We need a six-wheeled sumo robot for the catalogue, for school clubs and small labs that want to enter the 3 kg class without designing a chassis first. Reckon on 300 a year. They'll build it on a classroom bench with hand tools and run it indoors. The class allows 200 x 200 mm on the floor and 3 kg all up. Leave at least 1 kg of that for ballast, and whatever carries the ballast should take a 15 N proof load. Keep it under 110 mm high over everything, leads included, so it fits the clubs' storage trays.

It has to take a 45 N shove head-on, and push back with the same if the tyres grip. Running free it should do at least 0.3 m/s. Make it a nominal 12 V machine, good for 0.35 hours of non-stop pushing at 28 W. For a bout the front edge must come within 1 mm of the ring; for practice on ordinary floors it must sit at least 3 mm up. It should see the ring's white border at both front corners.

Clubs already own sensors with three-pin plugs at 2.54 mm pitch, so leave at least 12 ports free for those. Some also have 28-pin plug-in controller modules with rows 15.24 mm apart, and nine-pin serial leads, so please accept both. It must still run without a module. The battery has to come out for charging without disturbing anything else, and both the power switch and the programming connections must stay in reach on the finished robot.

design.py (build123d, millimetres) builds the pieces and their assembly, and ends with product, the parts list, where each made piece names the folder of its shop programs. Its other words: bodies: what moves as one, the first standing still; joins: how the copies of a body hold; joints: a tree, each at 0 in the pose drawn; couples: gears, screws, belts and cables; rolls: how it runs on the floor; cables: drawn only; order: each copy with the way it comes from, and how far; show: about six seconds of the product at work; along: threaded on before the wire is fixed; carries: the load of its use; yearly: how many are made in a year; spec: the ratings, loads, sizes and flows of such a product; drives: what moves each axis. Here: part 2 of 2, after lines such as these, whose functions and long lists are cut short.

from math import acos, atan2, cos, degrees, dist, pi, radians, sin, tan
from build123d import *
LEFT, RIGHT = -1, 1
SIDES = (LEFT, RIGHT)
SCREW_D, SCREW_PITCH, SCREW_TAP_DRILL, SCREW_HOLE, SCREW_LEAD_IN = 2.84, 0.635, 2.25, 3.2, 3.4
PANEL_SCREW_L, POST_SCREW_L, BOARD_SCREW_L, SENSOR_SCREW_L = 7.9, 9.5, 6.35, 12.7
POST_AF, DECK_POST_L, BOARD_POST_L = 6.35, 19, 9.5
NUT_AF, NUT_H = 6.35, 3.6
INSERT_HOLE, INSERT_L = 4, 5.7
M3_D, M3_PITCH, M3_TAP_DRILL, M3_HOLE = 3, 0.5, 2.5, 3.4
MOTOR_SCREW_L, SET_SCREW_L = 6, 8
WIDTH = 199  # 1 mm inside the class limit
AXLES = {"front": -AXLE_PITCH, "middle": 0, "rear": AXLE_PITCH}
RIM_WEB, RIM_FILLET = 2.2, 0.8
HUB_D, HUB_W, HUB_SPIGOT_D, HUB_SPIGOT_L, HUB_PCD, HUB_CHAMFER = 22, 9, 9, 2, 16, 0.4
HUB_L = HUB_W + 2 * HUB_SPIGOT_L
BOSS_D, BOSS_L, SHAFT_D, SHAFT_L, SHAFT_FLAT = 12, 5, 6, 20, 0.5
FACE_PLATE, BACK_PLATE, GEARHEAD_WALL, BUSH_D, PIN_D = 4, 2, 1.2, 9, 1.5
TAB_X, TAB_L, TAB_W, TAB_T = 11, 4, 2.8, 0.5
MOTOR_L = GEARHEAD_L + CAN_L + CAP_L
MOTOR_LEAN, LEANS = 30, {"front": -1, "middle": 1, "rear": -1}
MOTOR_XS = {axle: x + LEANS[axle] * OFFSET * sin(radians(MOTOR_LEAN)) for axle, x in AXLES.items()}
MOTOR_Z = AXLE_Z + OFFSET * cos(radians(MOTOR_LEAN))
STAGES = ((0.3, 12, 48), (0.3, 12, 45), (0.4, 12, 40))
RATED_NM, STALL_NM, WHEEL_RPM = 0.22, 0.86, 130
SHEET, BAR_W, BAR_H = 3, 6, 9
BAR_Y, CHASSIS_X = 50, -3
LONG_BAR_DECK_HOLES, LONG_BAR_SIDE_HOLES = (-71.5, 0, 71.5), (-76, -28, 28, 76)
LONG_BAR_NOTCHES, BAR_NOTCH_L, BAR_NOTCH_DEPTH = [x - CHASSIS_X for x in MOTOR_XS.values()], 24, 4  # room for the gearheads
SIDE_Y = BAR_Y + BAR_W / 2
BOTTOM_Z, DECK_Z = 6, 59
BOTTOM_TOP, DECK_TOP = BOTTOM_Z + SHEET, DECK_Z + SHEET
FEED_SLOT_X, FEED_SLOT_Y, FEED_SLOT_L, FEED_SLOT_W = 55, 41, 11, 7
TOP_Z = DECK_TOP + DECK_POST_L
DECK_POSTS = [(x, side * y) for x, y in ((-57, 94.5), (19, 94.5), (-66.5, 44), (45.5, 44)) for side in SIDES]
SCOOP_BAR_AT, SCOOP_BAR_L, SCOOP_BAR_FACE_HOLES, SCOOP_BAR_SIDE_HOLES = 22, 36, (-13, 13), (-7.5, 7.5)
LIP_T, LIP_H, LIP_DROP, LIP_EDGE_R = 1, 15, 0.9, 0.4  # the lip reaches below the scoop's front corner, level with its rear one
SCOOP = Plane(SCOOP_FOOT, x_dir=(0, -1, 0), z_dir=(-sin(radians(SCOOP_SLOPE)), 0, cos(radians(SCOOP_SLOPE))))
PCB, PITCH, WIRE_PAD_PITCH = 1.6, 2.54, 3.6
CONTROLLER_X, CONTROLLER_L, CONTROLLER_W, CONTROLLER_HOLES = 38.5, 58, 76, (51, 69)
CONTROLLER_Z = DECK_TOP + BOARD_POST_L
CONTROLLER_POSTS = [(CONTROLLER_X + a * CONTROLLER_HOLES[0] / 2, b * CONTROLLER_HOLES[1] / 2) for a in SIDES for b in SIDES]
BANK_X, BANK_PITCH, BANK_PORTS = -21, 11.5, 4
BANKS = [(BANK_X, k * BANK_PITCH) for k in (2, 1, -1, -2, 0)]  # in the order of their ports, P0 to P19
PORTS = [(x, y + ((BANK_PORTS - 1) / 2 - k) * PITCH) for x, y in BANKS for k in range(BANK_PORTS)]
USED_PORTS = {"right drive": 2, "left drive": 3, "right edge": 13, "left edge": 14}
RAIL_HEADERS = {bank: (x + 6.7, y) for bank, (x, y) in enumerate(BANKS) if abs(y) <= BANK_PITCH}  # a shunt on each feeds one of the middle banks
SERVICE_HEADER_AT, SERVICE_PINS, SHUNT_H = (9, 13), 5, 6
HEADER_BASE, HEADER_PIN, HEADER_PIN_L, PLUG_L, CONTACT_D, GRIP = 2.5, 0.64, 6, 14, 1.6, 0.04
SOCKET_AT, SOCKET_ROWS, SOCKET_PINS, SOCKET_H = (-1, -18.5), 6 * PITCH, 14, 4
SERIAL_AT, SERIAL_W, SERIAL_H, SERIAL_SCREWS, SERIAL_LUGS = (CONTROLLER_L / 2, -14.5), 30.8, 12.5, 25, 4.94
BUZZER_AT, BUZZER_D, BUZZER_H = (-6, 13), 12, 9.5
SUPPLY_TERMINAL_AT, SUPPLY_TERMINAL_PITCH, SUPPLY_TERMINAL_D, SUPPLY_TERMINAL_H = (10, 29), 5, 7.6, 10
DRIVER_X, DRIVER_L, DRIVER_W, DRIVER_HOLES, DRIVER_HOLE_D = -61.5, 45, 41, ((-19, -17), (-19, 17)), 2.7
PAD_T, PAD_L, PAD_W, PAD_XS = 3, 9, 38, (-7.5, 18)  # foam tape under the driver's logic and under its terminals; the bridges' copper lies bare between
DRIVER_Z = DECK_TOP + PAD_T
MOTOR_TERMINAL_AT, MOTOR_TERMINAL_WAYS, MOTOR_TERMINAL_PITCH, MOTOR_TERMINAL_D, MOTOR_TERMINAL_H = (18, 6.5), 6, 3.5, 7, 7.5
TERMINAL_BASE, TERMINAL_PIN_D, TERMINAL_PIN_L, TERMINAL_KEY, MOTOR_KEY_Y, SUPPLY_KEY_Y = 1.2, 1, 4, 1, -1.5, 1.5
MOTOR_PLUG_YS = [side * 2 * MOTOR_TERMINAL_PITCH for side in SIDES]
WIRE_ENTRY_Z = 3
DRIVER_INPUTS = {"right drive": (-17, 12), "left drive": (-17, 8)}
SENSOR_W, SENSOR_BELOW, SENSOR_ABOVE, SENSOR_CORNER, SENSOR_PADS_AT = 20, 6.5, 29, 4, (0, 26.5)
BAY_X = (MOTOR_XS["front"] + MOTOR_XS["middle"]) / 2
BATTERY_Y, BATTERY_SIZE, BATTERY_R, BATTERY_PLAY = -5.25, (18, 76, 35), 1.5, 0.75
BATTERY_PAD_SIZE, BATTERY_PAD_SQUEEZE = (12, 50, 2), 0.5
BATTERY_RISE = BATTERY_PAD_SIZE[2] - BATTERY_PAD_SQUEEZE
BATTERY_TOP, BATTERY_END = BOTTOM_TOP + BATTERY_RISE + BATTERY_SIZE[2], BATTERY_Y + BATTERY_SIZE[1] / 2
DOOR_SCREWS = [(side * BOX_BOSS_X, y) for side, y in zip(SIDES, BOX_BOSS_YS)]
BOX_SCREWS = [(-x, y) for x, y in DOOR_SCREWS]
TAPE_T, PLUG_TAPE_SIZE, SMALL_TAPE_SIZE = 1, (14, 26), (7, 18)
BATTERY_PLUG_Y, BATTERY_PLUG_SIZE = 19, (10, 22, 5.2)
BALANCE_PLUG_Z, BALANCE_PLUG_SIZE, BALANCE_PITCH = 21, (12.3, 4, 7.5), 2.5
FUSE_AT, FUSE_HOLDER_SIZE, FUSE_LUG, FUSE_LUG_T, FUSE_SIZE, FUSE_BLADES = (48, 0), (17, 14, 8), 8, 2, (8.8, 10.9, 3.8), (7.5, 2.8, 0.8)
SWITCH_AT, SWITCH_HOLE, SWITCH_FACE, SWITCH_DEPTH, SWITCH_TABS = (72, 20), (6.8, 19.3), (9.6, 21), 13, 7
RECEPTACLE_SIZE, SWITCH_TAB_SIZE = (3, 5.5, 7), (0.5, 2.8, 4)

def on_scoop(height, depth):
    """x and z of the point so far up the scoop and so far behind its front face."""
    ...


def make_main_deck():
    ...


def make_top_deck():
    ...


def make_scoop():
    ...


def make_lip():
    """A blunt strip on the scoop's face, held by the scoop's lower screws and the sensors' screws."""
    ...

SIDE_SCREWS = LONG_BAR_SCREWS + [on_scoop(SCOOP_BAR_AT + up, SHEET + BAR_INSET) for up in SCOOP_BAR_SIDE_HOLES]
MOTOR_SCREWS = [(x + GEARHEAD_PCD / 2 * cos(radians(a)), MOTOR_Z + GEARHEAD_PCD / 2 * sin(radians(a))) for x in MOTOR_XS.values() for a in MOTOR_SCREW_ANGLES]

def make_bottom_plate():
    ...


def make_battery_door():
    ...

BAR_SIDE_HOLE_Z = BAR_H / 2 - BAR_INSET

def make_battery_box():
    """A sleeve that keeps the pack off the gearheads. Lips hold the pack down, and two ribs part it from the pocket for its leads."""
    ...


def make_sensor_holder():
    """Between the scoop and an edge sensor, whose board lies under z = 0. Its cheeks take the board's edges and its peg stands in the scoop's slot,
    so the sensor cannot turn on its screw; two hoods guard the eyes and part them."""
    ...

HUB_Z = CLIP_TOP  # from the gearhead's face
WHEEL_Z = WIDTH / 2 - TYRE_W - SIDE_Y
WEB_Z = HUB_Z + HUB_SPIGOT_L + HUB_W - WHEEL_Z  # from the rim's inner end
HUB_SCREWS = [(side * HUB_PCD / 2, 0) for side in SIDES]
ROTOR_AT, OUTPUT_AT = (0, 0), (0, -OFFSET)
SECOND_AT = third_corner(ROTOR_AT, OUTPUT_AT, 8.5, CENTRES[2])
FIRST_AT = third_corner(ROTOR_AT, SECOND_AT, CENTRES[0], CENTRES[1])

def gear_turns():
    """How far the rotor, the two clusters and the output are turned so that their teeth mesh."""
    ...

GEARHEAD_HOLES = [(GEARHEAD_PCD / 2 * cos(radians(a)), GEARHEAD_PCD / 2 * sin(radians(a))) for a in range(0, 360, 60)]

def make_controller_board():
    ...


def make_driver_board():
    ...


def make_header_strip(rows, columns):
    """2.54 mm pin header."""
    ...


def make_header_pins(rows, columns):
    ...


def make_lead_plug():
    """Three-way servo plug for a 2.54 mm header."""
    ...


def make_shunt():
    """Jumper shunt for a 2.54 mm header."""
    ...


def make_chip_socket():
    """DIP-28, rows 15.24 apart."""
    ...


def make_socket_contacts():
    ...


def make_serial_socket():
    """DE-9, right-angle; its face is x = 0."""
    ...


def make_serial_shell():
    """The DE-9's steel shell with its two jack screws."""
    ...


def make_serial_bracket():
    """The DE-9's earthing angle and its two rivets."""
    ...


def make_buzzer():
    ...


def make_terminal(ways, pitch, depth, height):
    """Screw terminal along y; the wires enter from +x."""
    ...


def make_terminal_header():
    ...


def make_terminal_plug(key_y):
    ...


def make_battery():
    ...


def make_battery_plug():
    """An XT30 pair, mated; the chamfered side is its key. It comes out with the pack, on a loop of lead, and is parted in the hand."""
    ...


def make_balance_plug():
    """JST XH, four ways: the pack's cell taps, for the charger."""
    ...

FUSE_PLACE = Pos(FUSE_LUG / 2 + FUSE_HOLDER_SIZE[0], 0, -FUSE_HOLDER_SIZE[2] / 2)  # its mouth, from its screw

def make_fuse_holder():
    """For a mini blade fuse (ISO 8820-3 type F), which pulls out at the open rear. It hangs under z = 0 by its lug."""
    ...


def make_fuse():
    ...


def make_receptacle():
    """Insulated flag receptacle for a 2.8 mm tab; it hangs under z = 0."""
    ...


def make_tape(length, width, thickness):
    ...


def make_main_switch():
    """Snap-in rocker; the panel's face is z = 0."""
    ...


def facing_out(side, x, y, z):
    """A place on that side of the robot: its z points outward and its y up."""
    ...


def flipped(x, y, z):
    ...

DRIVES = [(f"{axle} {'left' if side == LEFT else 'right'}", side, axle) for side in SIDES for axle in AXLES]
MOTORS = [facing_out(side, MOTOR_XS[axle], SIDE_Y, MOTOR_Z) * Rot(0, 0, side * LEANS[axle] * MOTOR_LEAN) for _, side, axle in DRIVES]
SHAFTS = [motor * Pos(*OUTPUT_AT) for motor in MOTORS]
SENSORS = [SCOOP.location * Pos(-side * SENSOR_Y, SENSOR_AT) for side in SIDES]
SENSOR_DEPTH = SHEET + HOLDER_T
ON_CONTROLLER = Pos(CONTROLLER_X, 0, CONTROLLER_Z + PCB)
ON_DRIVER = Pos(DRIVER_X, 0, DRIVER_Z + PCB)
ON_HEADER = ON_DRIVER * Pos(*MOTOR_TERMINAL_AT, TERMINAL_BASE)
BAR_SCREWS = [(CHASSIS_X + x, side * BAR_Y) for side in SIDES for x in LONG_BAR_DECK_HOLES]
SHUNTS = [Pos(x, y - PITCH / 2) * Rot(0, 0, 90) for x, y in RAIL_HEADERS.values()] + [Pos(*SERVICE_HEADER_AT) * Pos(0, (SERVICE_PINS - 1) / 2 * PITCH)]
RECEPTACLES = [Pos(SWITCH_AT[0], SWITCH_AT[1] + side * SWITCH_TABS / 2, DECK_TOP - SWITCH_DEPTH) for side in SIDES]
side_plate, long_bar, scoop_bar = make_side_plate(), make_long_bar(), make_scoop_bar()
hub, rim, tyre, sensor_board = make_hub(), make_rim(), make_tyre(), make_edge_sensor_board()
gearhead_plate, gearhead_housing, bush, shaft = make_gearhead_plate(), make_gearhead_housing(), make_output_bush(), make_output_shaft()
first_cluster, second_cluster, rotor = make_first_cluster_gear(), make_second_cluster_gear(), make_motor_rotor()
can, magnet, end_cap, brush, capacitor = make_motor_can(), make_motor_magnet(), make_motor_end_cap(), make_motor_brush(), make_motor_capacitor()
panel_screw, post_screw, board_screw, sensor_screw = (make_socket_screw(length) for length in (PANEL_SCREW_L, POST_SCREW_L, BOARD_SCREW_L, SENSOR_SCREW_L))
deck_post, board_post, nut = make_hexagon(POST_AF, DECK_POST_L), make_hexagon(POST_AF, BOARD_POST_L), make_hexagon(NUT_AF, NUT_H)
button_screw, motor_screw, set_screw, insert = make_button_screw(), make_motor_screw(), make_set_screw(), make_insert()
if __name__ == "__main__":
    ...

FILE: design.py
    port_strip, port_pins, lead_plug, bracket = make_header_strip(3, BANK_PORTS), make_header_pins(1, BANK_PORTS), make_lead_plug(), make_serial_bracket()
    rail_strip, rail_pins, shunt, motor_terminal = make_header_strip(1, 3), make_header_pins(1, 3), make_shunt(), make_terminal_plug(MOTOR_KEY_Y)
    driver_pad, receptacle, sensor_holder = make_tape(PAD_L, PAD_W, PAD_T), make_receptacle(), make_sensor_holder()
    rotor_turn, first_turn, second_turn, _ = gear_turns()

    assembly = Compound(children=[
        Pos(0, 0, DECK_Z) * make_main_deck(),  # Main deck-1
        Pos(0, 0, TOP_Z) * make_top_deck(),  # Top deck-1
        Pos(CHASSIS_X, 0, BOTTOM_Z) * make_bottom_plate(),  # Bottom plate-1
        SCOOP.location * Pos(0, 0, -SHEET) * make_scoop(),  # Scoop-1
        SCOOP.location * make_lip(),  # Lip-1
        *[Pos(0, y, 0) * Rot(90, 0, 0) * side_plate for y in (-SIDE_Y, SIDE_Y + SHEET)],  # Side plate
        *[place * long_bar for side in SIDES for place in (Pos(CHASSIS_X, side * BAR_Y, DECK_Z - BAR_H / 2), flipped(CHASSIS_X, side * BAR_Y, BOTTOM_TOP + BAR_H / 2))],  # Long bar
        *[SCOOP.location * Pos(-side * BAR_Y, SCOOP_BAR_AT, -SHEET - BAR_H / 2) * Rot(0, 0, 90) * scoop_bar for side in SIDES],  # Scoop bar
        *[Pos(x, y, DECK_TOP) * deck_post for x, y in DECK_POSTS],  # Deck post
        *[Pos(x, y, DECK_TOP) * board_post for x, y in CONTROLLER_POSTS],  # Board post

        *[motor * gearhead_plate for motor in MOTORS],  # Gearhead plate
        *[motor * gearhead_housing for motor in MOTORS],  # Gearhead housing
        *[axle * bush for axle in SHAFTS],  # Output bush
        *[axle * shaft for axle in SHAFTS],  # Output shaft
        *[motor * Pos(*SECOND_AT) * Rot(0, 0, second_turn) * second_cluster for motor in MOTORS],  # Second cluster gear
        *[motor * Pos(*FIRST_AT) * Rot(0, 0, first_turn) * first_cluster for motor in MOTORS],  # First cluster gear
        *[motor * Rot(0, 0, rotor_turn) * rotor for motor in MOTORS],  # Motor rotor
        *[motor * can for motor in MOTORS],  # Motor can
        *[motor * Rot(0, 0, turn) * magnet for motor in MOTORS for turn in (25, 205)],  # Motor magnet
        *[motor * end_cap for motor in MOTORS],  # Motor end cap
        *[motor * Rot(0, 0, turn) * brush for motor in MOTORS for turn in (0, 180)],  # Motor brush
        *[motor * Pos(0, 0, -MOTOR_L - 2.5) * capacitor for motor in MOTORS],  # Motor capacitor

        *[axle * Pos(0, 0, HUB_Z) * hub for axle in SHAFTS],  # Hub
        *[axle * Pos(0, SHAFT_D / 2 - SHAFT_FLAT + SET_SCREW_L, HUB_Z + HUB_L / 2) * Rot(-90, 0, 0) * set_screw for axle in SHAFTS],  # Set screw
        *[axle * Pos(0, 0, WHEEL_Z) * rim for axle in SHAFTS],  # Rim
        *[axle * Pos(0, 0, WHEEL_Z) * tyre for axle in SHAFTS],  # Tyre
        *[axle * Pos(x, y, WHEEL_Z + WEB_Z + RIM_WEB) * panel_screw for axle in SHAFTS for x, y in HUB_SCREWS],  # Wheel screw

        Pos(CONTROLLER_X, 0, CONTROLLER_Z) * make_controller_board(),  # Controller board-1
        *[ON_CONTROLLER * Pos(*bank) * port_strip for bank in BANKS],  # Port header
        *[ON_CONTROLLER * Pos(x + row * PITCH, y) * port_pins for x, y in BANKS for row in (-1, 0, 1)],  # Port header pins
        ON_CONTROLLER * Pos(*SERVICE_HEADER_AT) * make_header_strip(2, SERVICE_PINS),  # Service header-1
        ON_CONTROLLER * Pos(*SERVICE_HEADER_AT) * make_header_pins(2, SERVICE_PINS),  # Service header pins-1
        *[ON_CONTROLLER * Pos(*at) * rail_strip for at in RAIL_HEADERS.values()],  # Rail header
        *[ON_CONTROLLER * Pos(*at) * rail_pins for at in RAIL_HEADERS.values()],  # Rail header pins
        *[ON_CONTROLLER * Pos(0, 0, HEADER_BASE) * place * shunt for place in SHUNTS],  # Shunt
        *[ON_CONTROLLER * Pos(*PORTS[port], HEADER_BASE) * lead_plug for port in USED_PORTS.values()],  # Lead plug
        ON_CONTROLLER * Pos(*SOCKET_AT) * make_chip_socket(),  # Chip socket-1
        ON_CONTROLLER * Pos(*SOCKET_AT) * make_socket_contacts(),  # Chip socket contacts-1
        ON_CONTROLLER * Pos(*SERIAL_AT) * make_serial_socket(),  # Serial socket-1
        ON_CONTROLLER * Pos(*SERIAL_AT) * make_serial_shell(),  # Serial socket shell-1
        *[ON_CONTROLLER * Pos(*SERIAL_AT) * Pos(0, side * SERIAL_SCREWS / 2) * bracket for side in SIDES],  # Serial socket bracket
        ON_CONTROLLER * Pos(*BUZZER_AT) * make_buzzer(),  # Buzzer-1
        ON_CONTROLLER * Pos(*SUPPLY_TERMINAL_AT) * Rot(0, 0, 90) * make_terminal(2, SUPPLY_TERMINAL_PITCH, SUPPLY_TERMINAL_D, SUPPLY_TERMINAL_H),  # Supply terminal-1
        Pos(DRIVER_X, 0, DRIVER_Z) * make_driver_board(),  # Driver board-1
        ON_DRIVER * Pos(*MOTOR_TERMINAL_AT) * make_terminal_header(),  # Terminal header-1
        *[ON_HEADER * Pos(0, y) * motor_terminal for y in MOTOR_PLUG_YS],  # Motor terminal
        ON_HEADER * make_terminal_plug(SUPPLY_KEY_Y),  # Supply plug-1
        *[Pos(DRIVER_X + x, 0, DECK_TOP) * driver_pad for x in PAD_XS],  # Driver pad
        *[sensor * Pos(0, 0, -SENSOR_DEPTH - PCB) * sensor_board for sensor in SENSORS],  # Edge sensor board
        *[sensor * Pos(0, 0, -SENSOR_DEPTH) * sensor_holder for sensor in SENSORS],  # Sensor holder
        *[sensor * Pos(0, 0, -SENSOR_DEPTH - PCB - NUT_H) * nut for sensor in SENSORS],  # Sensor nut

        Pos(BAY_X, 0, BOTTOM_TOP) * make_battery_box(),  # Battery box-1
        *[Pos(BAY_X + x, y, BOTTOM_TOP) * insert for x, y in DOOR_SCREWS + BOX_SCREWS],  # Insert
        Pos(BAY_X, 0, BOTTOM_Z) * make_battery_door(),  # Battery door-1
        Pos(BAY_X, BATTERY_Y, BOTTOM_TOP) * make_tape(*BATTERY_PAD_SIZE),  # Battery pad-1
        Pos(BAY_X, BATTERY_Y, BOTTOM_TOP + BATTERY_RISE) * make_battery(),  # Battery-1
        Pos(BAY_X, BATTERY_PLUG_Y, BATTERY_TOP) * make_tape(*PLUG_TAPE_SIZE, TAPE_T),  # Plug tape-1
        Pos(BAY_X, BATTERY_END, BALANCE_PLUG_Z) * Rot(-90, 0, 0) * make_tape(*SMALL_TAPE_SIZE, TAPE_T),  # Small tape-1
        Pos(BAY_X, BATTERY_PLUG_Y, BATTERY_TOP + TAPE_T) * make_battery_plug(),  # Battery plug-1
        Pos(BAY_X, BATTERY_END + TAPE_T + BALANCE_PLUG_SIZE[1] / 2, BALANCE_PLUG_Z) * make_balance_plug(),  # Balance plug-1
        Pos(*FUSE_AT, DECK_Z) * make_fuse_holder(),  # Fuse holder-1
        Pos(*FUSE_AT, DECK_Z) * FUSE_PLACE * make_fuse(),  # Fuse-1
        Pos(*FUSE_AT, DECK_TOP) * nut,  # Fuse nut-1
        Pos(*SWITCH_AT, DECK_TOP) * make_main_switch(),  # Main switch-1
        *[place * receptacle for place in RECEPTACLES],  # Switch receptacle

        *[facing_out(side, x, SIDE_Y + SHEET, z) * button_screw for side in SIDES for x, z in SIDE_SCREWS],  # Side screw
        *[facing_out(side, x, SIDE_Y + SHEET, z) * motor_screw for side in SIDES for x, z in MOTOR_SCREWS],  # Motor screw
        *[Pos(x, y, DECK_TOP) * panel_screw for x, y in BAR_SCREWS],  # Deck screw
        *[flipped(x, y, BOTTOM_Z) * button_screw for x, y in BAR_SCREWS],  # Bottom screw
        *[flipped(BAY_X + x, y, BOTTOM_Z) * button_screw for x, y in BOX_SCREWS],  # Box screw
        *[flipped(BAY_X + x, y, BOTTOM_Z) * button_screw for x, y in DOOR_SCREWS],  # Door screw
        flipped(*FUSE_AT, DECK_Z - FUSE_LUG_T) * post_screw,  # Fuse screw-1
        *[SCOOP.location * Pos(side * BAR_Y, SCOOP_BAR_AT + up, LIP_T if up < 0 else 0) * panel_screw for side in SIDES for up in SCOOP_BAR_FACE_HOLES],  # Scoop screw
        *[flipped(x, y, DECK_Z) * post_screw for x, y in DECK_POSTS],  # Post screw
        *[Pos(x, y, TOP_Z + SHEET) * post_screw for x, y in DECK_POSTS],  # Top screw
        *[flipped(x, y, DECK_Z) * board_screw for x, y in CONTROLLER_POSTS],  # Board post screw
        *[Pos(x, y, CONTROLLER_Z + PCB) * board_screw for x, y in CONTROLLER_POSTS],  # Board screw
        *[sensor * Pos(0, 0, LIP_T) * sensor_screw for sensor in SENSORS],  # Sensor screw
    ])


# ---------------------------------------------------------------- wiring

# Rails
#   11.1 V (12.6 V full), 2.6 A pushing and 9.5 A at stall when full: battery, XT30 plug, 5 A fuse, main switch (the stop), the driver's supply plug (ways 3 and 4), in 0.75 mm2
#   11.1 V, 0.15 A: main switch and the supply plug's minus to the controller's supply terminal, in 0.75 mm2 for the same fuse; the board has a 0.5 A fuse of its own
#   5 V, 0.15 A: the controller's regulator feeds its own logic, its five banks of ports and both edge sensors; the driver has a 5 V regulator of its own
#   cell taps: four wires from the pack to its balance plug. The pack is charged outside the robot, on a balance charger
# Loads and inputs
#   three right motors in parallel, 4.7 A at stall: driver bridge U2, the plug on ways 5 and 6, in 0.5 mm2
#   three left motors in parallel, 4.7 A at stall: driver bridge U3, the plug on ways 1 and 2, in 0.5 mm2
#   right and left speed commands: controller ports 2 and 3, three-wire leads to the driver's input pads; their black wires end on a resistor, so no motor current returns that way
#   right and left edge sensors: controller ports 13 and 14, three-wire leads through the main deck and along the scoop; sixteen ports are free for the builder's sensors
# Stall: the tyres slip at 1.3 A a side, and one jammed wheel makes that 1.8 A or more. The driver measures each bridge's current, to switch off a side that stays over 1.6 A for 5 s;
#   behind that, the fuse opens in some seconds if all six motors stall
# Each side's motors, and the supply loom, are wired on the bench and plugged in at assembly
# Both microcontrollers are loaded through their six-pin ISP ports, which stay in reach on the finished robot; their firmware is not part of this design

TAP_D, SIGNAL_D, MOTOR_WIRE_D, POWER_D = 1, 1.2, 1.5, 1.8
RED, YELLOW = "#d0281e", "#f0d020"
X, Y, Z = Vector(1, 0, 0), Vector(0, 1, 0), Vector(0, 0, 1)
UNDER_DECK = DECK_Z - 3.5


def headings(points, leaves, arrives):
    between = [((b - a).normalized() + (c - b).normalized()).normalized() for a, b, c in zip(points, points[1:], points[2:])]
    return [Vector(leaves).normalized(), *between, Vector(arrives).normalized()]


def wire(d, colour, leaves, points, arrives):
    points = [Vector(p) for p in points]
    return {"d": d, "finish": f"{colour} plastic",
            "through": [["chassis", [round(v, 2) for v in p], [round(v, 3) for v in way]] for p, way in zip(points, headings(points, leaves, arrives))]}


def lead(name, rows, arrives):
    """Black, red and yellow side by side from a controller port; each row is a point and the way from black to yellow."""
    rows = [((ON_CONTROLLER * Pos(*PORTS[USED_PORTS[name]], HEADER_BASE + PLUG_L - 1)).position, X), *rows]
    middle = [Vector(point) for point, _ in rows]
    across = [(way - ahead * way.dot(ahead)).normalized() for (_, way), ahead in zip(rows, headings(middle, Z, arrives))]
    spacing = [PITCH, *[SIGNAL_D + 0.15] * (len(rows) - 2), WIRE_PAD_PITCH]
    return [wire(SIGNAL_D, colour, Z, [p + way * gap * k for p, way, gap in zip(middle, across, spacing)], arrives)
            for k, colour in zip((-1, 0, 1), ("black", RED, YELLOW))]


def driver_input(name):
    return (ON_DRIVER * Pos(*DRIVER_INPUTS[name])).position, X


def to_sensor(side):
    """From under the deck's front edge, along the back of the scoop and down to the sensor's pads."""
    pads = (SENSORS[SIDES.index(side)] * Pos(*SENSOR_PADS_AT, -SENSOR_DEPTH)).position
    return [((-85.3, side * 42, 54), Z * -side), ((-86, side * 60, 53.5), Z * -side), ((-86.6, side * 73, 52.5), Z * -side), ((-88.4, side * 81, 47.5), -Y - Z * side * 0.6), (pads, -Y)]


def terminal(way, above=0):
    """The first points of a wire that leaves a plug on the driver and drops through the deck."""
    y = MOTOR_TERMINAL_AT[1] + (way - (MOTOR_TERMINAL_WAYS + 1) / 2) * MOTOR_TERMINAL_PITCH
    mouth, z = DRIVER_X + MOTOR_TERMINAL_AT[0] + MOTOR_TERMINAL_D / 2, DRIVER_Z + PCB + TERMINAL_BASE + WIRE_ENTRY_Z
    return [(mouth - 2, y, z), (mouth + 3.5 + above, y, z - 0.9 + above / 2), (mouth + 9.5 + above, y, z - 7 + above / 2)]


def motor_tab(side, axle, way):
    """A motor's front (-1) or rear (1) solder tab."""
    lean = radians(LEANS[axle] * MOTOR_LEAN)
    return MOTOR_XS[axle] + way * TAB_X * cos(lean), side * (SIDE_Y - MOTOR_L - TAB_L + 0.8), MOTOR_Z - way * TAB_X * sin(lean)


def motor_wires(side, plus_feed, minus_feed):
    """One channel's two feeds to the middle motor, and the links that put the side's three motors in parallel: red on the front tabs, black on the rear ones."""
    plus, minus = ({axle: motor_tab(side, axle, way) for axle in AXLES} for way in (-1, 1))
    red, black, over = side * 6, side * 4.2, BATTERY_TOP + 6  # their lanes, and their height over the battery
    return [wire(MOTOR_WIRE_D, RED, X, [*plus_feed, plus["middle"]], X - Z),
            wire(MOTOR_WIRE_D, "black", X, [*minus_feed, (17, side * 3, 37), minus["middle"]], -X - Z),
            wire(MOTOR_WIRE_D, RED, Z, [plus["front"], (-63, red, 44), (-46, red, over), (-17, red, over), (-8, red, 47), plus["middle"]], -Z),
            wire(MOTOR_WIRE_D, "black", Z, [minus["front"], (-47.5, black, 47.5), (-39, black, over), (-10, black, over), (8, black, 43), minus["middle"]], -Z),
            wire(MOTOR_WIRE_D, RED, -Z, [plus["middle"], (-3, red, 27), (10, red, 21), (32, red, 21), plus["rear"]], X + Z),
            wire(MOTOR_WIRE_D, "black", X, [minus["middle"], (28, black, 32), (44, black, 39.5), (55, black, 41.5), minus["rear"]], X - Z)]


def to_supply_terminal(way):
    x, z = CONTROLLER_X + SUPPLY_TERMINAL_AT[0] + way * SUPPLY_TERMINAL_PITCH / 2, CONTROLLER_Z + PCB + WIRE_ENTRY_Z
    mouth, slot_x = SUPPLY_TERMINAL_AT[1] + SUPPLY_TERMINAL_D / 2, FEED_SLOT_X + way * SUPPLY_TERMINAL_PITCH / 2
    return [(slot_x, FEED_SLOT_Y, DECK_TOP), (slot_x - 0.5, FEED_SLOT_Y + 1, z - 7), (x + 2, mouth + 4.5, z - 0.7), (x, mouth - 2, z)]


PLUG_PLUS, PLUG_MINUS, PLUG_Z = BAY_X + 2.5, BAY_X - 2.5, BATTERY_TOP + TAPE_T + BATTERY_PLUG_SIZE[2] / 2
PLUG_OUT, PLUG_IN = (BATTERY_PLUG_Y + side * BATTERY_PLUG_SIZE[1] / 2 for side in SIDES)
FUSE_IN, FUSE_OUT = ((FUSE_AT[0] + FUSE_LUG / 2, FUSE_AT[1] + side * 5.2, DECK_Z - FUSE_HOLDER_SIZE[2] / 2) for side in SIDES)
SWITCH_IN, SWITCH_OUT = (place.position + Vector(0, side * RECEPTACLE_SIZE[1] / 2, 1.5 - RECEPTACLE_SIZE[2]) for side, place in zip(SIDES, RECEPTACLES))
TAP_XS = [BAY_X + (k - 1.5) * BALANCE_PITCH for k in range(4)]
TAP_IN = (BATTERY_END + TAPE_T + BALANCE_PLUG_SIZE[1] / 2, BALANCE_PLUG_Z + BALANCE_PLUG_SIZE[2] / 2)

cables = [
    *lead("left drive", [((15.5, 20.5, 94), X), ((10, 27, 97), X), ((5, 33, 92), X), ((1, 34.5, 85), X), ((-3.5, 35, 79), X - Y), ((-11, 36, 75), -Y), ((-24, 36, 70), -Y),
                         ((-36, 35.5, 66), -Y), ((-46, 37.5, 66), -Y), ((-57, 37, 71), -Y), ((-66, 30, 76.5), X - Y), ((-73.5, 18, 77), X), ((-77, 10.5, 73), X), driver_input("left drive")], -Z),
    *lead("right drive", [((14.5, 23.5, 93.5), X), ((10, 26.5, 93.5), X), ((4, 29.5, 86.5), X), ((-2, 30, 79.5), X - Y), ((-12, 29.5, 73), -Y), ((-23, 27, 67), -Y), ((-33, 26.5, 65), -Y),
                          ((-47, 31, 65), -Y), ((-62, 32.5, 69.5), -Y), ((-73, 28.5, 73.5), X - Y), ((-78, 21.5, 74), X), ((-78.5, 14.5, 72.5), X), driver_input("right drive")], -Z),
    *lead("right edge", [((15, -24, 94), X + Z), ((9.5, -28, 93.5), Y + Z), ((5.5, -28, 83.5), Y), ((-1, -24, 77.5), Y), ((-7, -19.5, 73.5), Y), ((-15, -13.5, 69), Y), ((-22.5, -7, 64), Y),
                         ((-28, -6.5, 59), Y), ((-35.5, -6.5, UNDER_DECK), Y), ((-52, 2, UNDER_DECK), Y), ((-76, 25, UNDER_DECK), X + Y - Z), *to_sensor(RIGHT)], SCOOP.z_dir * -0.7 - SCOOP.y_dir),
    *lead("left edge", [((15.5, -27, 93.5), X), ((12, -33, 93), X + Y), ((7.5, -35.5, 83.5), Y), ((0, -30.5, 78), Y), ((-9, -24.5, 72.5), Y), ((-18.5, -17, 67), Y), ((-26, -11.5, 62), Y),
                        ((-31.5, -11.5, 57), Y), ((-38, -11.5, UNDER_DECK), Y), ((-61.5, -13, UNDER_DECK), Y), ((-79, -23, UNDER_DECK), Y - X + Z), *to_sensor(LEFT)], SCOOP.z_dir * -0.7 - SCOOP.y_dir),
    *motor_wires(RIGHT, [*terminal(5), (-25, 11.5, 56.5), (-17, 9.5, 53.5), (-11.5, 7.7, 46)], [*terminal(6), (-24, 15, 57), (-14, 12.5, 53.5), (0, 7.5, 52.5), (12, 2.5, 47)]),
    *motor_wires(LEFT, [*terminal(2), (-26, 1.2, 56.5), (-19.5, 1, 51.5), (-12, -2, 45.5)], [*terminal(1), (-26, -2.2, 56.5), (-18, -2.2, 52.3), (-4, -2.2, 51), (11, -2.2, 46)]),
    *[wire(POWER_D, colour, Y, [(x, BATTERY_END, PLUG_Z - 13), (x, BATTERY_END + 6.5, PLUG_Z - 6.5), (x, BATTERY_END, PLUG_Z), (x, PLUG_IN, PLUG_Z)], -Y)
      for colour, x in ((RED, PLUG_PLUS), ("black", PLUG_MINUS))],
    *[wire(TAP_D, colour, Y, [(x, BATTERY_END, TAP_IN[1] + 8), (x, TAP_IN[0] + 0.6, TAP_IN[1] + 4), (x, *TAP_IN)], -Z) for colour, x in zip(("black", YELLOW, "blue", RED), TAP_XS)],
    # The loom's two leads lie in a loop on the pack, which lets it come 70 out of the door
    wire(POWER_D, RED, -Y, [(PLUG_PLUS, PLUG_OUT, PLUG_Z), (PLUG_PLUS, -30, PLUG_Z), (-20.5, -36, 52), (-15.5, -30, 55), (-15.5, -15, 55), (-6, FUSE_IN[1], 55), FUSE_IN], X),
    wire(POWER_D, "black", X, [*terminal(3), (-25.5, 4.5, 57.5), (-20, -0.5, 56), (-19, -9, 56), (-20.5, -35, 56), (-25.5, -41, 52.5), (PLUG_MINUS, -35, PLUG_Z), (PLUG_MINUS, PLUG_OUT, PLUG_Z)], Y),
    wire(POWER_D, RED, -X, [FUSE_OUT, (46, 3.7, 50), (52, 2, 45), (65, 2.5, 44), (71.3, 8, 43.5), SWITCH_IN], Y),
    wire(POWER_D, RED, X, [*terminal(4), (-22, 8.3, 57), (-10, 8.5, 56.5), (30, 11, UNDER_DECK), (52, 27, 54.5), (62, 37.5, 52), (69.5, 36.5, 46), SWITCH_OUT], -Y),
    wire(POWER_D, RED, Y, [SWITCH_OUT, (72, 35, 44), (67, 42, 49), (59.5, 41.5, UNDER_DECK), *to_supply_terminal(1)], -Y),
    wire(POWER_D, "black", X, [*terminal(3, above=POWER_D), (-22.5, 5.5, 58.3), (-13, 5.5, 57.5), (10, 5.5, 57.5), (28, 14, 57.5), (42, 32, UNDER_DECK), (49.5, 39.5, 56.5), *to_supply_terminal(-1)], -Y),
]


# ---------------------------------------------------------------- product

def copies(name, count, first=1):
    return [f"{name}-{k}" for k in range(first, first + count)]


def thread(male, start, end, d=SCREW_D, pitch=SCREW_PITCH):
    return {"male": male, "d": d, "pitch": pitch, "from": list(start), "to": list(end)}


def bar_threads(upright_holes, side_holes, notches=()):
    depth = {x: BAR_H - BAR_NOTCH_DEPTH * any(abs(x - notch) < BAR_NOTCH_L / 2 for notch in notches) for x in upright_holes}
    return ([thread(False, (x, 0, BAR_H / 2), (x, 0, BAR_H / 2 - depth[x])) for x in upright_holes]
            + [thread(False, (x, BAR_W / 2, BAR_SIDE_HOLE_Z), (x, -BAR_W / 2, BAR_SIDE_HOLE_Z)) for x in side_holes])


def bought(name, material, finish, grams, **more):
    return {"bought": name, "material": material, "finish": finish, "grams": grams, **more}


def socket_screw(size, length, head="socket head cap"):
    return bought(f"{head} screw 4-40 x {size} in", "alloy steel 42CrMo4", "blackened steel", round(0.3 + 0.04 * length, 2), threads=[thread(True, (0, 0, 0), (0, 0, -length))])


def tapped(name, material, finish, grams, length):
    return bought(name, material, finish, grams, threads=[thread(False, (0, 0, 0), (0, 0, length))])


def gearmotor_parts(n):
    return ([f"{name}-{n}" for name in ("Gearhead plate", "Gearhead housing", "Output bush", "Output shaft", "Second cluster gear", "First cluster gear", "Motor rotor", "Motor can", "Motor end cap")]
            + copies("Motor magnet", 2, 2 * n - 1) + copies("Motor brush", 2, 2 * n - 1))


def bank_pins(bank):
    """The ground, supply and signal rows of a bank of ports."""
    return copies("Port header pins", 3, 3 * bank + 1)


def gear_axis(n, at):
    return [round(v, 3) for v in (MOTORS[n - 1] * Pos(*at, -FACE_PLATE)).position]


def side_steps(k):
    """One side of the chassis: plate, bars, and three gearmotors with their hubs."""
    side = SIDES[k]
    inside, outside = [0, -side, 0], [0, side, 0]
    steps = [{"put": [f"Side plate-{k + 1}"]},
             {"put": copies("Long bar", 2, 2 * k + 1) + [f"Scoop bar-{k + 1}"], "from": inside, "travel": 20},
             {"put": copies("Side screw", len(SIDE_SCREWS), k * len(SIDE_SCREWS) + 1), "from": outside, "travel": 15}]
    for n in range(3 * k + 1, 3 * k + 4):
        steps += [{"put": gearmotor_parts(n), "from": inside, "travel": 35},
                  {"put": copies("Motor screw", 3, 3 * n - 2), "from": outside, "travel": 25},
                  {"put": [f"Motor capacitor-{n}"], "from": inside, "travel": 10},
                  {"put": [f"Hub-{n}"], "from": outside, "travel": 20},
                  {"put": [f"Set screw-{n}"], "from": [round(v, 4) for v in Plane(SHAFTS[n - 1]).y_dir], "travel": 40}]
    return steps


def wheel_steps(k):
    outside, first = [0, SIDES[k], 0], 3 * k + 1
    return [*[step for n in range(first, first + 3) for step in (
                {"group": f"wheel {n}", "steps": [{"put": [f"Rim-{n}"]}, {"put": [f"Tyre-{n}"], "from": [0, -SIDES[k], 0], "travel": 45}]},
                {"put": [f"@wheel {n}"], "from": outside, "travel": 50})],
            {"put": copies("Wheel screw", 6, 2 * first - 1), "from": outside, "travel": 45}]


UP, DOWN = [0, 0, 1], [0, 0, -1]
FORWARD, BACKWARD = [round(v, 4) for v in SCOOP.z_dir], [round(-v, 4) for v in SCOOP.z_dir]
NUMBERED = [(n, name, side) for n, (name, side, _) in enumerate(DRIVES, 1)]
BRONZE_TINT = "#7a543e clear plastic"
GEARMOTOR = "brushed DC gear motor, 12 V, 1.5 A at stall, 37 mm spur gearhead 50:1, 130 rpm"
PORT_HEADER, SERVICE_HEADER, RAIL_HEADER = "pin header 3 x 4, 2.54 mm", "pin header 2 x 5, 2.54 mm", "pin header 1 x 3, 2.54 mm"
CHIP_SOCKET, SERIAL_SOCKET = "IC socket DIP-28, turned pins", "D-sub socket DE-9, right-angle"
PANEL_SCREW, POST_SCREW, BOARD_SCREW = socket_screw("5/16", PANEL_SCREW_L), socket_screw("3/8", POST_SCREW_L), socket_screw("1/4", BOARD_SCREW_L)
BUTTON_SCREW, LOCK_NUT = socket_screw("5/16", PANEL_SCREW_L, "socket button head"), tapped("nylon-insert lock nut 4-40", "cold-heading steel C10C", "zinc steel", 0.7, NUT_H)
SHUNTED_PINS, TERMINAL_PLUGS = [*copies("Rail header pins", len(RAIL_HEADERS)), "Service header pins-1"], ["Motor terminal-1", "Supply plug-1", "Motor terminal-2"]
ON_CONTROLLER_PARTS = [*copies("Port header pins", 3 * len(BANKS)), *SHUNTED_PINS, "Chip socket contacts-1", "Serial socket-1", "Buzzer-1", "Supply terminal-1"]

product = {
    "name": "Stomper six-wheel-drive sumo robot",
    "yearly": 300,
    "pieces": {
        "Main deck": {"folder": "main_deck", "material": "PC", "finish": BRONZE_TINT},
        "Top deck": {"folder": "top_deck", "material": "PC", "finish": BRONZE_TINT},
        "Bottom plate": {"folder": "bottom_plate", "material": "PC", "finish": BRONZE_TINT},
        "Battery door": {"folder": "battery_door", "material": "PC", "finish": BRONZE_TINT},
        "Scoop": {"folder": "scoop", "material": "PC", "finish": BRONZE_TINT},
        "Lip": {"folder": "lip", "material": "aluminium 6061-T6", "finish": "aluminium"},
        "Side plate": {"folder": "side_plate", "material": "PC", "finish": BRONZE_TINT},
        "Long bar": {"folder": "long_bar", "material": "aluminium 6061-T6", "finish": "aluminium", "threads": bar_threads(LONG_BAR_DECK_HOLES, LONG_BAR_SIDE_HOLES, LONG_BAR_NOTCHES)},
        "Scoop bar": {"folder": "scoop_bar", "material": "aluminium 6061-T6", "finish": "aluminium", "threads": bar_threads(SCOOP_BAR_FACE_HOLES, SCOOP_BAR_SIDE_HOLES)},
        "Hub": {"folder": "hub", "material": "aluminium 6061-T6", "finish": "aluminium",
                "threads": [*[thread(False, (x, y, HUB_SPIGOT_L), (x, y, HUB_SPIGOT_L + HUB_W)) for x, y in HUB_SCREWS],
                            thread(False, (0, HUB_D / 2, HUB_L / 2), (0, SHAFT_D / 2, HUB_L / 2), M3_D, M3_PITCH)]},
        "Rim": {"folder": "rim", "material": "PA6", "finish": "#1c1c1e plastic"},
        "Tyre": {"folder": "tyre", "material": "foam", "finish": "black rubber"},
        "Battery box": {"folder": "battery_box", "material": "PA12", "finish": "#3a3a3e plastic"},
        "Sensor holder": {"folder": "sensor_holder", "material": "PA12", "finish": "black plastic"},
        "Controller board": {"folder": "controller_board", "material": "FR4", "finish": "#1f7a3c plastic"},
        "Driver board": {"folder": "driver_board", "material": "FR4", "finish": "#1f7a3c plastic"},
        "Edge sensor board": {"folder": "edge_sensor_board", "material": "FR4", "finish": "#1f7a3c plastic"},

        "Gearhead plate": bought(GEARMOTOR, "zinc", "brass", 24, threads=[thread(False, (x, y, 0), (x, y, -FACE_PLATE), M3_D, M3_PITCH) for x, y in GEARHEAD_HOLES]),
        "Gearhead housing": bought(GEARMOTOR, "zinc", "brass", 22),
        "Output bush": bought(GEARMOTOR, "sintered bronze", "bronze", 2),
        "Output shaft": bought(GEARMOTOR, "steel C45", "steel", 12),
        "Second cluster gear": bought(GEARMOTOR, "steel C45", "steel", 3.5),
        "First cluster gear": bought(GEARMOTOR, "brass C360", "brass", 3.5),
        "Motor rotor": bought(GEARMOTOR, "steel DC01", "copper", 30),
        "Motor can": bought(GEARMOTOR, "steel DC01", "brass", 22),
        "Motor magnet": bought(GEARMOTOR, "ferrite", "dark grey plastic", 8.5),
        "Motor end cap": bought(GEARMOTOR, "PA6-GF30", "black plastic", 2.5),
        "Motor brush": bought(GEARMOTOR, "phosphor bronze", "copper", 0.3),
        "Motor capacitor": bought("ceramic suppression capacitor 100 nF 50 V", "copper", "#b8672e plastic", 0.2),

        "Port header": bought(PORT_HEADER, "PBT-GF30", "black plastic", 0.3),
        "Port header pins": bought(PORT_HEADER, "brass C260", "gold", 0.13),
        "Service header": bought(SERVICE_HEADER, "PBT-GF30", "black plastic", 0.3),
        "Service header pins": bought(SERVICE_HEADER, "brass C260", "gold", 0.3),
        "Rail header": bought(RAIL_HEADER, "PBT-GF30", "black plastic", 0.1),
        "Rail header pins": bought(RAIL_HEADER, "brass C260", "gold", 0.1),
        "Shunt": bought("jumper shunt, 2.54 mm", "PBT-GF30", "black plastic", 0.1),
        "Lead plug": bought("servo lead plug, 3-way, 2.54 mm", "PA6", "black plastic", 0.5),
        "Chip socket": bought(CHIP_SOCKET, "PBT-GF30", "black plastic", 1.3),
        "Chip socket contacts": bought(CHIP_SOCKET, "brass C260", "tin", 1.4),
        "Serial socket": bought(SERIAL_SOCKET, "PBT-GF30", "black plastic", 5),
        "Serial socket shell": bought(SERIAL_SOCKET, "steel DC01", "nickel", 3),
        "Serial socket bracket": bought(SERIAL_SOCKET, "steel DC01", "nickel", 0.4),
        "Buzzer": bought("piezo buzzer 12 mm, 5 V", "ABS", "black plastic", 1.5),
        "Supply terminal": bought("screw terminal, 2-way, 5 mm, 10 A", "PA6", "#9a979c plastic", 2),
        "Terminal header": bought("pin header for terminal plugs, 6-way, 3.5 mm, 13 A, with coding keys", "PA6", "#58b868 plastic", 1),
        "Motor terminal": bought("screw terminal plug, 2-way, 3.5 mm, 13 A, coding A", "PA6", "#58b868 plastic", 1.3),
        "Supply plug": bought("screw terminal plug, 2-way, 3.5 mm, 13 A, coding B", "PA6", "#58b868 plastic", 1.3),
        "Driver pad": bought("double-sided foam mounting pad 9 x 38 x 3", "foam", "black rubber", 0.2),

        "Battery": bought("LiPo battery 3S 11.1 V 1.0 Ah 25 C, 76 x 35 x 18, with balance lead, and a protection circuit with its own thermistor", "PVC", "#23262e plastic", 90),
        "Battery pad": bought("self-adhesive soft foam pad 12 x 50 x 2", "foam", "black rubber", 0.1),
        "Battery plug": bought("XT30 plug and socket, 15 A", "PA6", "black plastic", 2),
        "Balance plug": bought("JST XH plug, 4-way, on the pack's balance lead", "PA6", "white plastic", 0.3),
        "Plug tape": bought("low-profile hook-and-loop tape, self-adhesive, 14 x 26", "fabric", "black rubber", 0.2),
        "Small tape": bought("low-profile hook-and-loop tape, self-adhesive, 7 x 18", "fabric", "black rubber", 0.1),
        "Fuse holder": bought("in-line holder for a mini blade fuse, 20 A, with lug", "PA6", "black plastic", 3),
        "Fuse": bought("mini blade fuse 5 A 32 V", "PA6", "#c89a5a plastic", 0.5),
        "Switch receptacle": bought("insulated flag receptacle for a 2.8 mm tab, 10 A", "brass C260", "black plastic", 0.4),
        "Main switch": bought("slim rocker switch 21 x 9.6, snap-in for panels to 3 mm, 10 A 28 V DC", "PA6", "black plastic", 3),

        "Deck post": tapped("nylon hex standoff 4-40 x 3/4 in", "PA6", "black plastic", 0.6, DECK_POST_L),

        "Board post": tapped("aluminium hex standoff 4-40 x 3/8 in, anodised", "aluminium 6061-T6", "black paint", 0.7, BOARD_POST_L),
        "Insert": tapped("brass heat-set insert 4-40 x 5.7, knurled", "brass C360", "brass", 0.35, INSERT_L),
        **{name: LOCK_NUT for name in ("Sensor nut", "Fuse nut")},
        **{name: PANEL_SCREW for name in ("Deck screw", "Scoop screw", "Wheel screw")},
        **{name: BUTTON_SCREW for name in ("Side screw", "Bottom screw", "Box screw", "Door screw")},
        **{name: POST_SCREW for name in ("Post screw", "Top screw", "Fuse screw")},
        **{name: BOARD_SCREW for name in ("Board post screw", "Board screw")},
        "Sensor screw": socket_screw("1/2", SENSOR_SCREW_L),
        "Motor screw": {"bought": f"ISO7045 M3x{MOTOR_SCREW_L}"},
        "Set screw": {"bought": f"ISO4026 M3x{SET_SCREW_L}"},
    },
    "bodies": {
        "chassis": ["Main deck-1"],
        **{f"{name} wheel": [f"Output shaft-{n}", f"Hub-{n}", f"Set screw-{n}", f"Rim-{n}", f"Tyre-{n}", *copies("Wheel screw", 2, 2 * n - 1)] for n, name, _ in NUMBERED},
        **{f"{name} second gear": [f"Second cluster gear-{n}"] for n, name, _ in NUMBERED},
        **{f"{name} first gear": [f"First cluster gear-{n}"] for n, name, _ in NUMBERED},
        **{f"{name} rotor": [f"Motor rotor-{n}"] for n, name, _ in NUMBERED},
    },
    "joins": [
        *[[f"Tyre-{n}", f"Rim-{n}", "glue"] for n, _, _ in NUMBERED],
        *[[f"Motor capacitor-{n}", tab, "solder"] for n, _, _ in NUMBERED for tab in copies("Motor brush", 2, 2 * n - 1)],
        *[[part, "Controller board-1", "solder"] for part in ON_CONTROLLER_PARTS],
        ["Terminal header-1", "Driver board-1", "solder"],
        # Plugs, shunts, receptacles and the fuse have spring contacts that pull off by hand
        *[[f"Lead plug-{k}", row, "press"] for k, port in enumerate(USED_PORTS.values(), 1) for row in bank_pins(port // BANK_PORTS)],
        *[[f"Shunt-{k}", pins, "press"] for k, pins in enumerate(SHUNTED_PINS, 1)],
        *[[plug, "Terminal header-1", "press"] for plug in TERMINAL_PLUGS],
        *[[receptacle, "Main switch-1", "press"] for receptacle in copies("Switch receptacle", 2)], ["Fuse-1", "Fuse holder-1", "press"],
        *[[f"Rail header-{k}", f"Rail header pins-{k}", "press"] for k in range(1, len(RAIL_HEADERS) + 1)],
        *[[f"Port header-{bank + 1}", row, "press"] for bank in range(len(BANKS)) for row in bank_pins(bank)],
        ["Service header-1", "Service header pins-1", "press"], ["Chip socket-1", "Chip socket contacts-1", "press"],
        *[[pad, face, "glue"] for pad in copies("Driver pad", 2) for face in ("Main deck-1", "Driver board-1")],
        *[[insert, "Battery box-1", "press"] for insert in copies("Insert", 4)], ["Battery pad-1", "Battery door-1", "glue"],
        # Each hook-and-loop tape is two stuck-on halves that peel apart by hand
        ["Plug tape-1", "Battery-1", "glue"], ["Battery plug-1", "Plug tape-1", "glue"],
        ["Small tape-1", "Battery-1", "glue"], ["Balance plug-1", "Small tape-1", "glue"],
        ["Main switch-1", "Main deck-1", "snap"],
    ],
    "joints": [{"name": f"{name} {body}", "type": "hinge", "on": "chassis", "moves": f"{name} {body}", "at": gear_axis(n, at), "axis": [0, -1, 0]}
               for body, at in (("wheel", OUTPUT_AT), ("second gear", SECOND_AT), ("first gear", FIRST_AT), ("rotor", ROTOR_AT)) for n, name, _ in NUMBERED],
    "couples": [{"follows": f"{name} {follows}", "drive": f"{name} {drive}", "ratio": -wheel / pinion, "between": [f"{pinion_piece}-{n}", f"{wheel_piece}-{n}"]}
                for n, name, _ in NUMBERED
                for (_, pinion, wheel), follows, drive, pinion_piece, wheel_piece in (
                    (STAGES[2], "second gear", "wheel", "Second cluster gear", "Output shaft"),
                    (STAGES[1], "first gear", "second gear", "First cluster gear", "Second cluster gear"),
                    (STAGES[0], "rotor", "first gear", "Motor rotor", "First cluster gear"))],
    "drives": [{"joint": f"{name} wheel", "by": [f"Motor can-{n}", f"Motor rotor-{n}"], "rated": RATED_NM, "peak": STALL_NM, "speed": 6 * WHEEL_RPM} for n, name, _ in NUMBERED],  # at 12 V
    "rolls": {"along": [-1, 0, 0], "wheels": [[f"{name} wheel", f"Tyre-{n}"] for n, name, _ in NUMBERED]},
    "cables": cables,
    "order": [
        {"put": ["Main deck-1"]},
        {"put": copies("Deck post", 8) + copies("Board post", 4), "from": UP, "travel": 10},
        {"put": copies("Post screw", 8) + copies("Board post screw", 4), "from": DOWN, "travel": 15},
        {"put": ["Main switch-1"], "from": UP, "travel": 25},
        {"put": ["Fuse holder-1", *copies("Switch receptacle", 2)], "from": DOWN, "travel": 10},
        {"put": ["Fuse screw-1"], "from": DOWN, "travel": 15},
        {"put": ["Fuse nut-1"], "from": UP, "travel": 10},
        *[step for k, side in enumerate(("left side", "right side")) for step in (
            {"group": side, "steps": side_steps(k)},
            {"put": [f"@{side}"], "from": DOWN, "travel": 30},
            {"put": copies("Deck screw", 3, 3 * k + 1), "from": UP, "travel": 30})],
        {"group": "floor", "steps": [
            {"put": ["Battery box-1"]},
            {"put": copies("Insert", 4), "from": DOWN, "travel": 10},
            {"put": ["Bottom plate-1"], "from": DOWN, "travel": 10},
            {"put": copies("Box screw", 2), "from": DOWN, "travel": 15}]},
        {"put": ["@floor"], "from": DOWN, "travel": 50},
        {"put": copies("Bottom screw", 6), "from": DOWN, "travel": 15},
        *wheel_steps(0), *wheel_steps(1),
        {"group": "scoop", "steps": [
            {"put": ["Scoop-1"]},
            {"put": ["Lip-1"], "from": FORWARD, "travel": 10},
            {"put": copies("Sensor screw", 2), "from": FORWARD, "travel": 18},
            {"put": copies("Sensor holder", 2), "from": BACKWARD, "travel": 15},
            {"put": copies("Edge sensor board", 2), "from": BACKWARD, "travel": 10},
            {"put": copies("Sensor nut", 2), "from": BACKWARD, "travel": 10}]},
        {"put": ["@scoop"], "from": FORWARD, "travel": 30},
        {"put": copies("Scoop screw", 4), "from": FORWARD, "travel": 15},
        {"put": copies("Driver pad", 2), "from": UP, "travel": 25},
        {"group": "driver", "steps": [{"put": ["Driver board-1"]}, {"put": ["Terminal header-1"], "from": UP, "travel": 10}]},
        {"put": ["@driver"], "from": UP, "travel": 25},
        *[{"put": [plug], "from": UP, "travel": 10} for plug in TERMINAL_PLUGS],
        {"group": "controller", "steps": [
            {"put": ["Controller board-1"]},
            *[{"put": [f"Port header-{bank + 1}", *bank_pins(bank)], "from": UP, "travel": 15} for bank in range(len(BANKS))],
            {"put": ["Service header-1", "Service header pins-1"], "from": UP, "travel": 15},
            *[{"put": [f"Rail header-{k}", f"Rail header pins-{k}"], "from": UP, "travel": 15} for k in range(1, len(RAIL_HEADERS) + 1)],
            {"put": ["Chip socket-1", "Chip socket contacts-1"], "from": UP, "travel": 15},
            {"put": ["Serial socket-1", "Serial socket shell-1", *copies("Serial socket bracket", 2)], "from": UP, "travel": 15},
            {"put": ["Buzzer-1", "Supply terminal-1"], "from": UP, "travel": 15},
            {"put": copies("Shunt", len(SHUNTS)), "from": UP, "travel": 15}]},
        {"put": ["@controller"], "from": UP, "travel": 25},
        {"put": copies("Board screw", 4), "from": UP, "travel": 20},
        *[{"put": [plug], "from": UP, "travel": 15} for plug in copies("Lead plug", 4)],
        {"put": ["Top deck-1"], "from": UP, "travel": 25},
        {"put": copies("Top screw", 8), "from": UP, "travel": 15},
        {"put": ["Fuse-1"], "from": [1, 0, 0], "travel": 20},
        {"group": "pack", "steps": [
            {"put": ["Battery-1"]},
            *[{"put": [piece], "from": UP, "travel": 10} for piece in ("Plug tape-1", "Battery plug-1")],
            *[{"put": [piece], "from": [0, 1, 0], "travel": 10} for piece in ("Small tape-1", "Balance plug-1")]]},
        {"put": ["@pack"], "from": DOWN, "travel": 55},
        {"group": "door", "steps": [{"put": ["Battery door-1"]}, {"put": ["Battery pad-1"], "from": UP, "travel": 10}]},
        {"put": ["@door"], "from": DOWN, "travel": 10},
        {"put": copies("Door screw", 2), "from": DOWN, "travel": 15},
    ],
    "show": [
        {"move": {"roll": 170}, "seconds": 1.5},
        {"move": {"roll": -85}, "seconds": 1.5},
        {"move": {"roll": 340}, "seconds": 1.5},
        {"move": {"roll": 0}, "seconds": 1.5},
    ],
    "carries": [{"on": ["Main deck-1"], "newtons": 15}],  # a proof load: the class limit of 3 kg leaves 1.3 kg for ballast
    "spec": {
        "size": [189, WIDTH, 90],
        "grams": 1700,
        "volts": 12, "watts": 28, "run_hours": 0.35,  # pushing without a pause at 3 kg; the pack gives 11.1 V, and 12.6 V when full
        "loads": [{"on": "Scoop-1", "newtons": 45, "way": [1, 0, 0], "at": [round(on_scoop(SCOOP_BAR_AT, 0)[0], 1), 0, round(on_scoop(SCOOP_BAR_AT, 0)[1], 1)]}],
    },
}
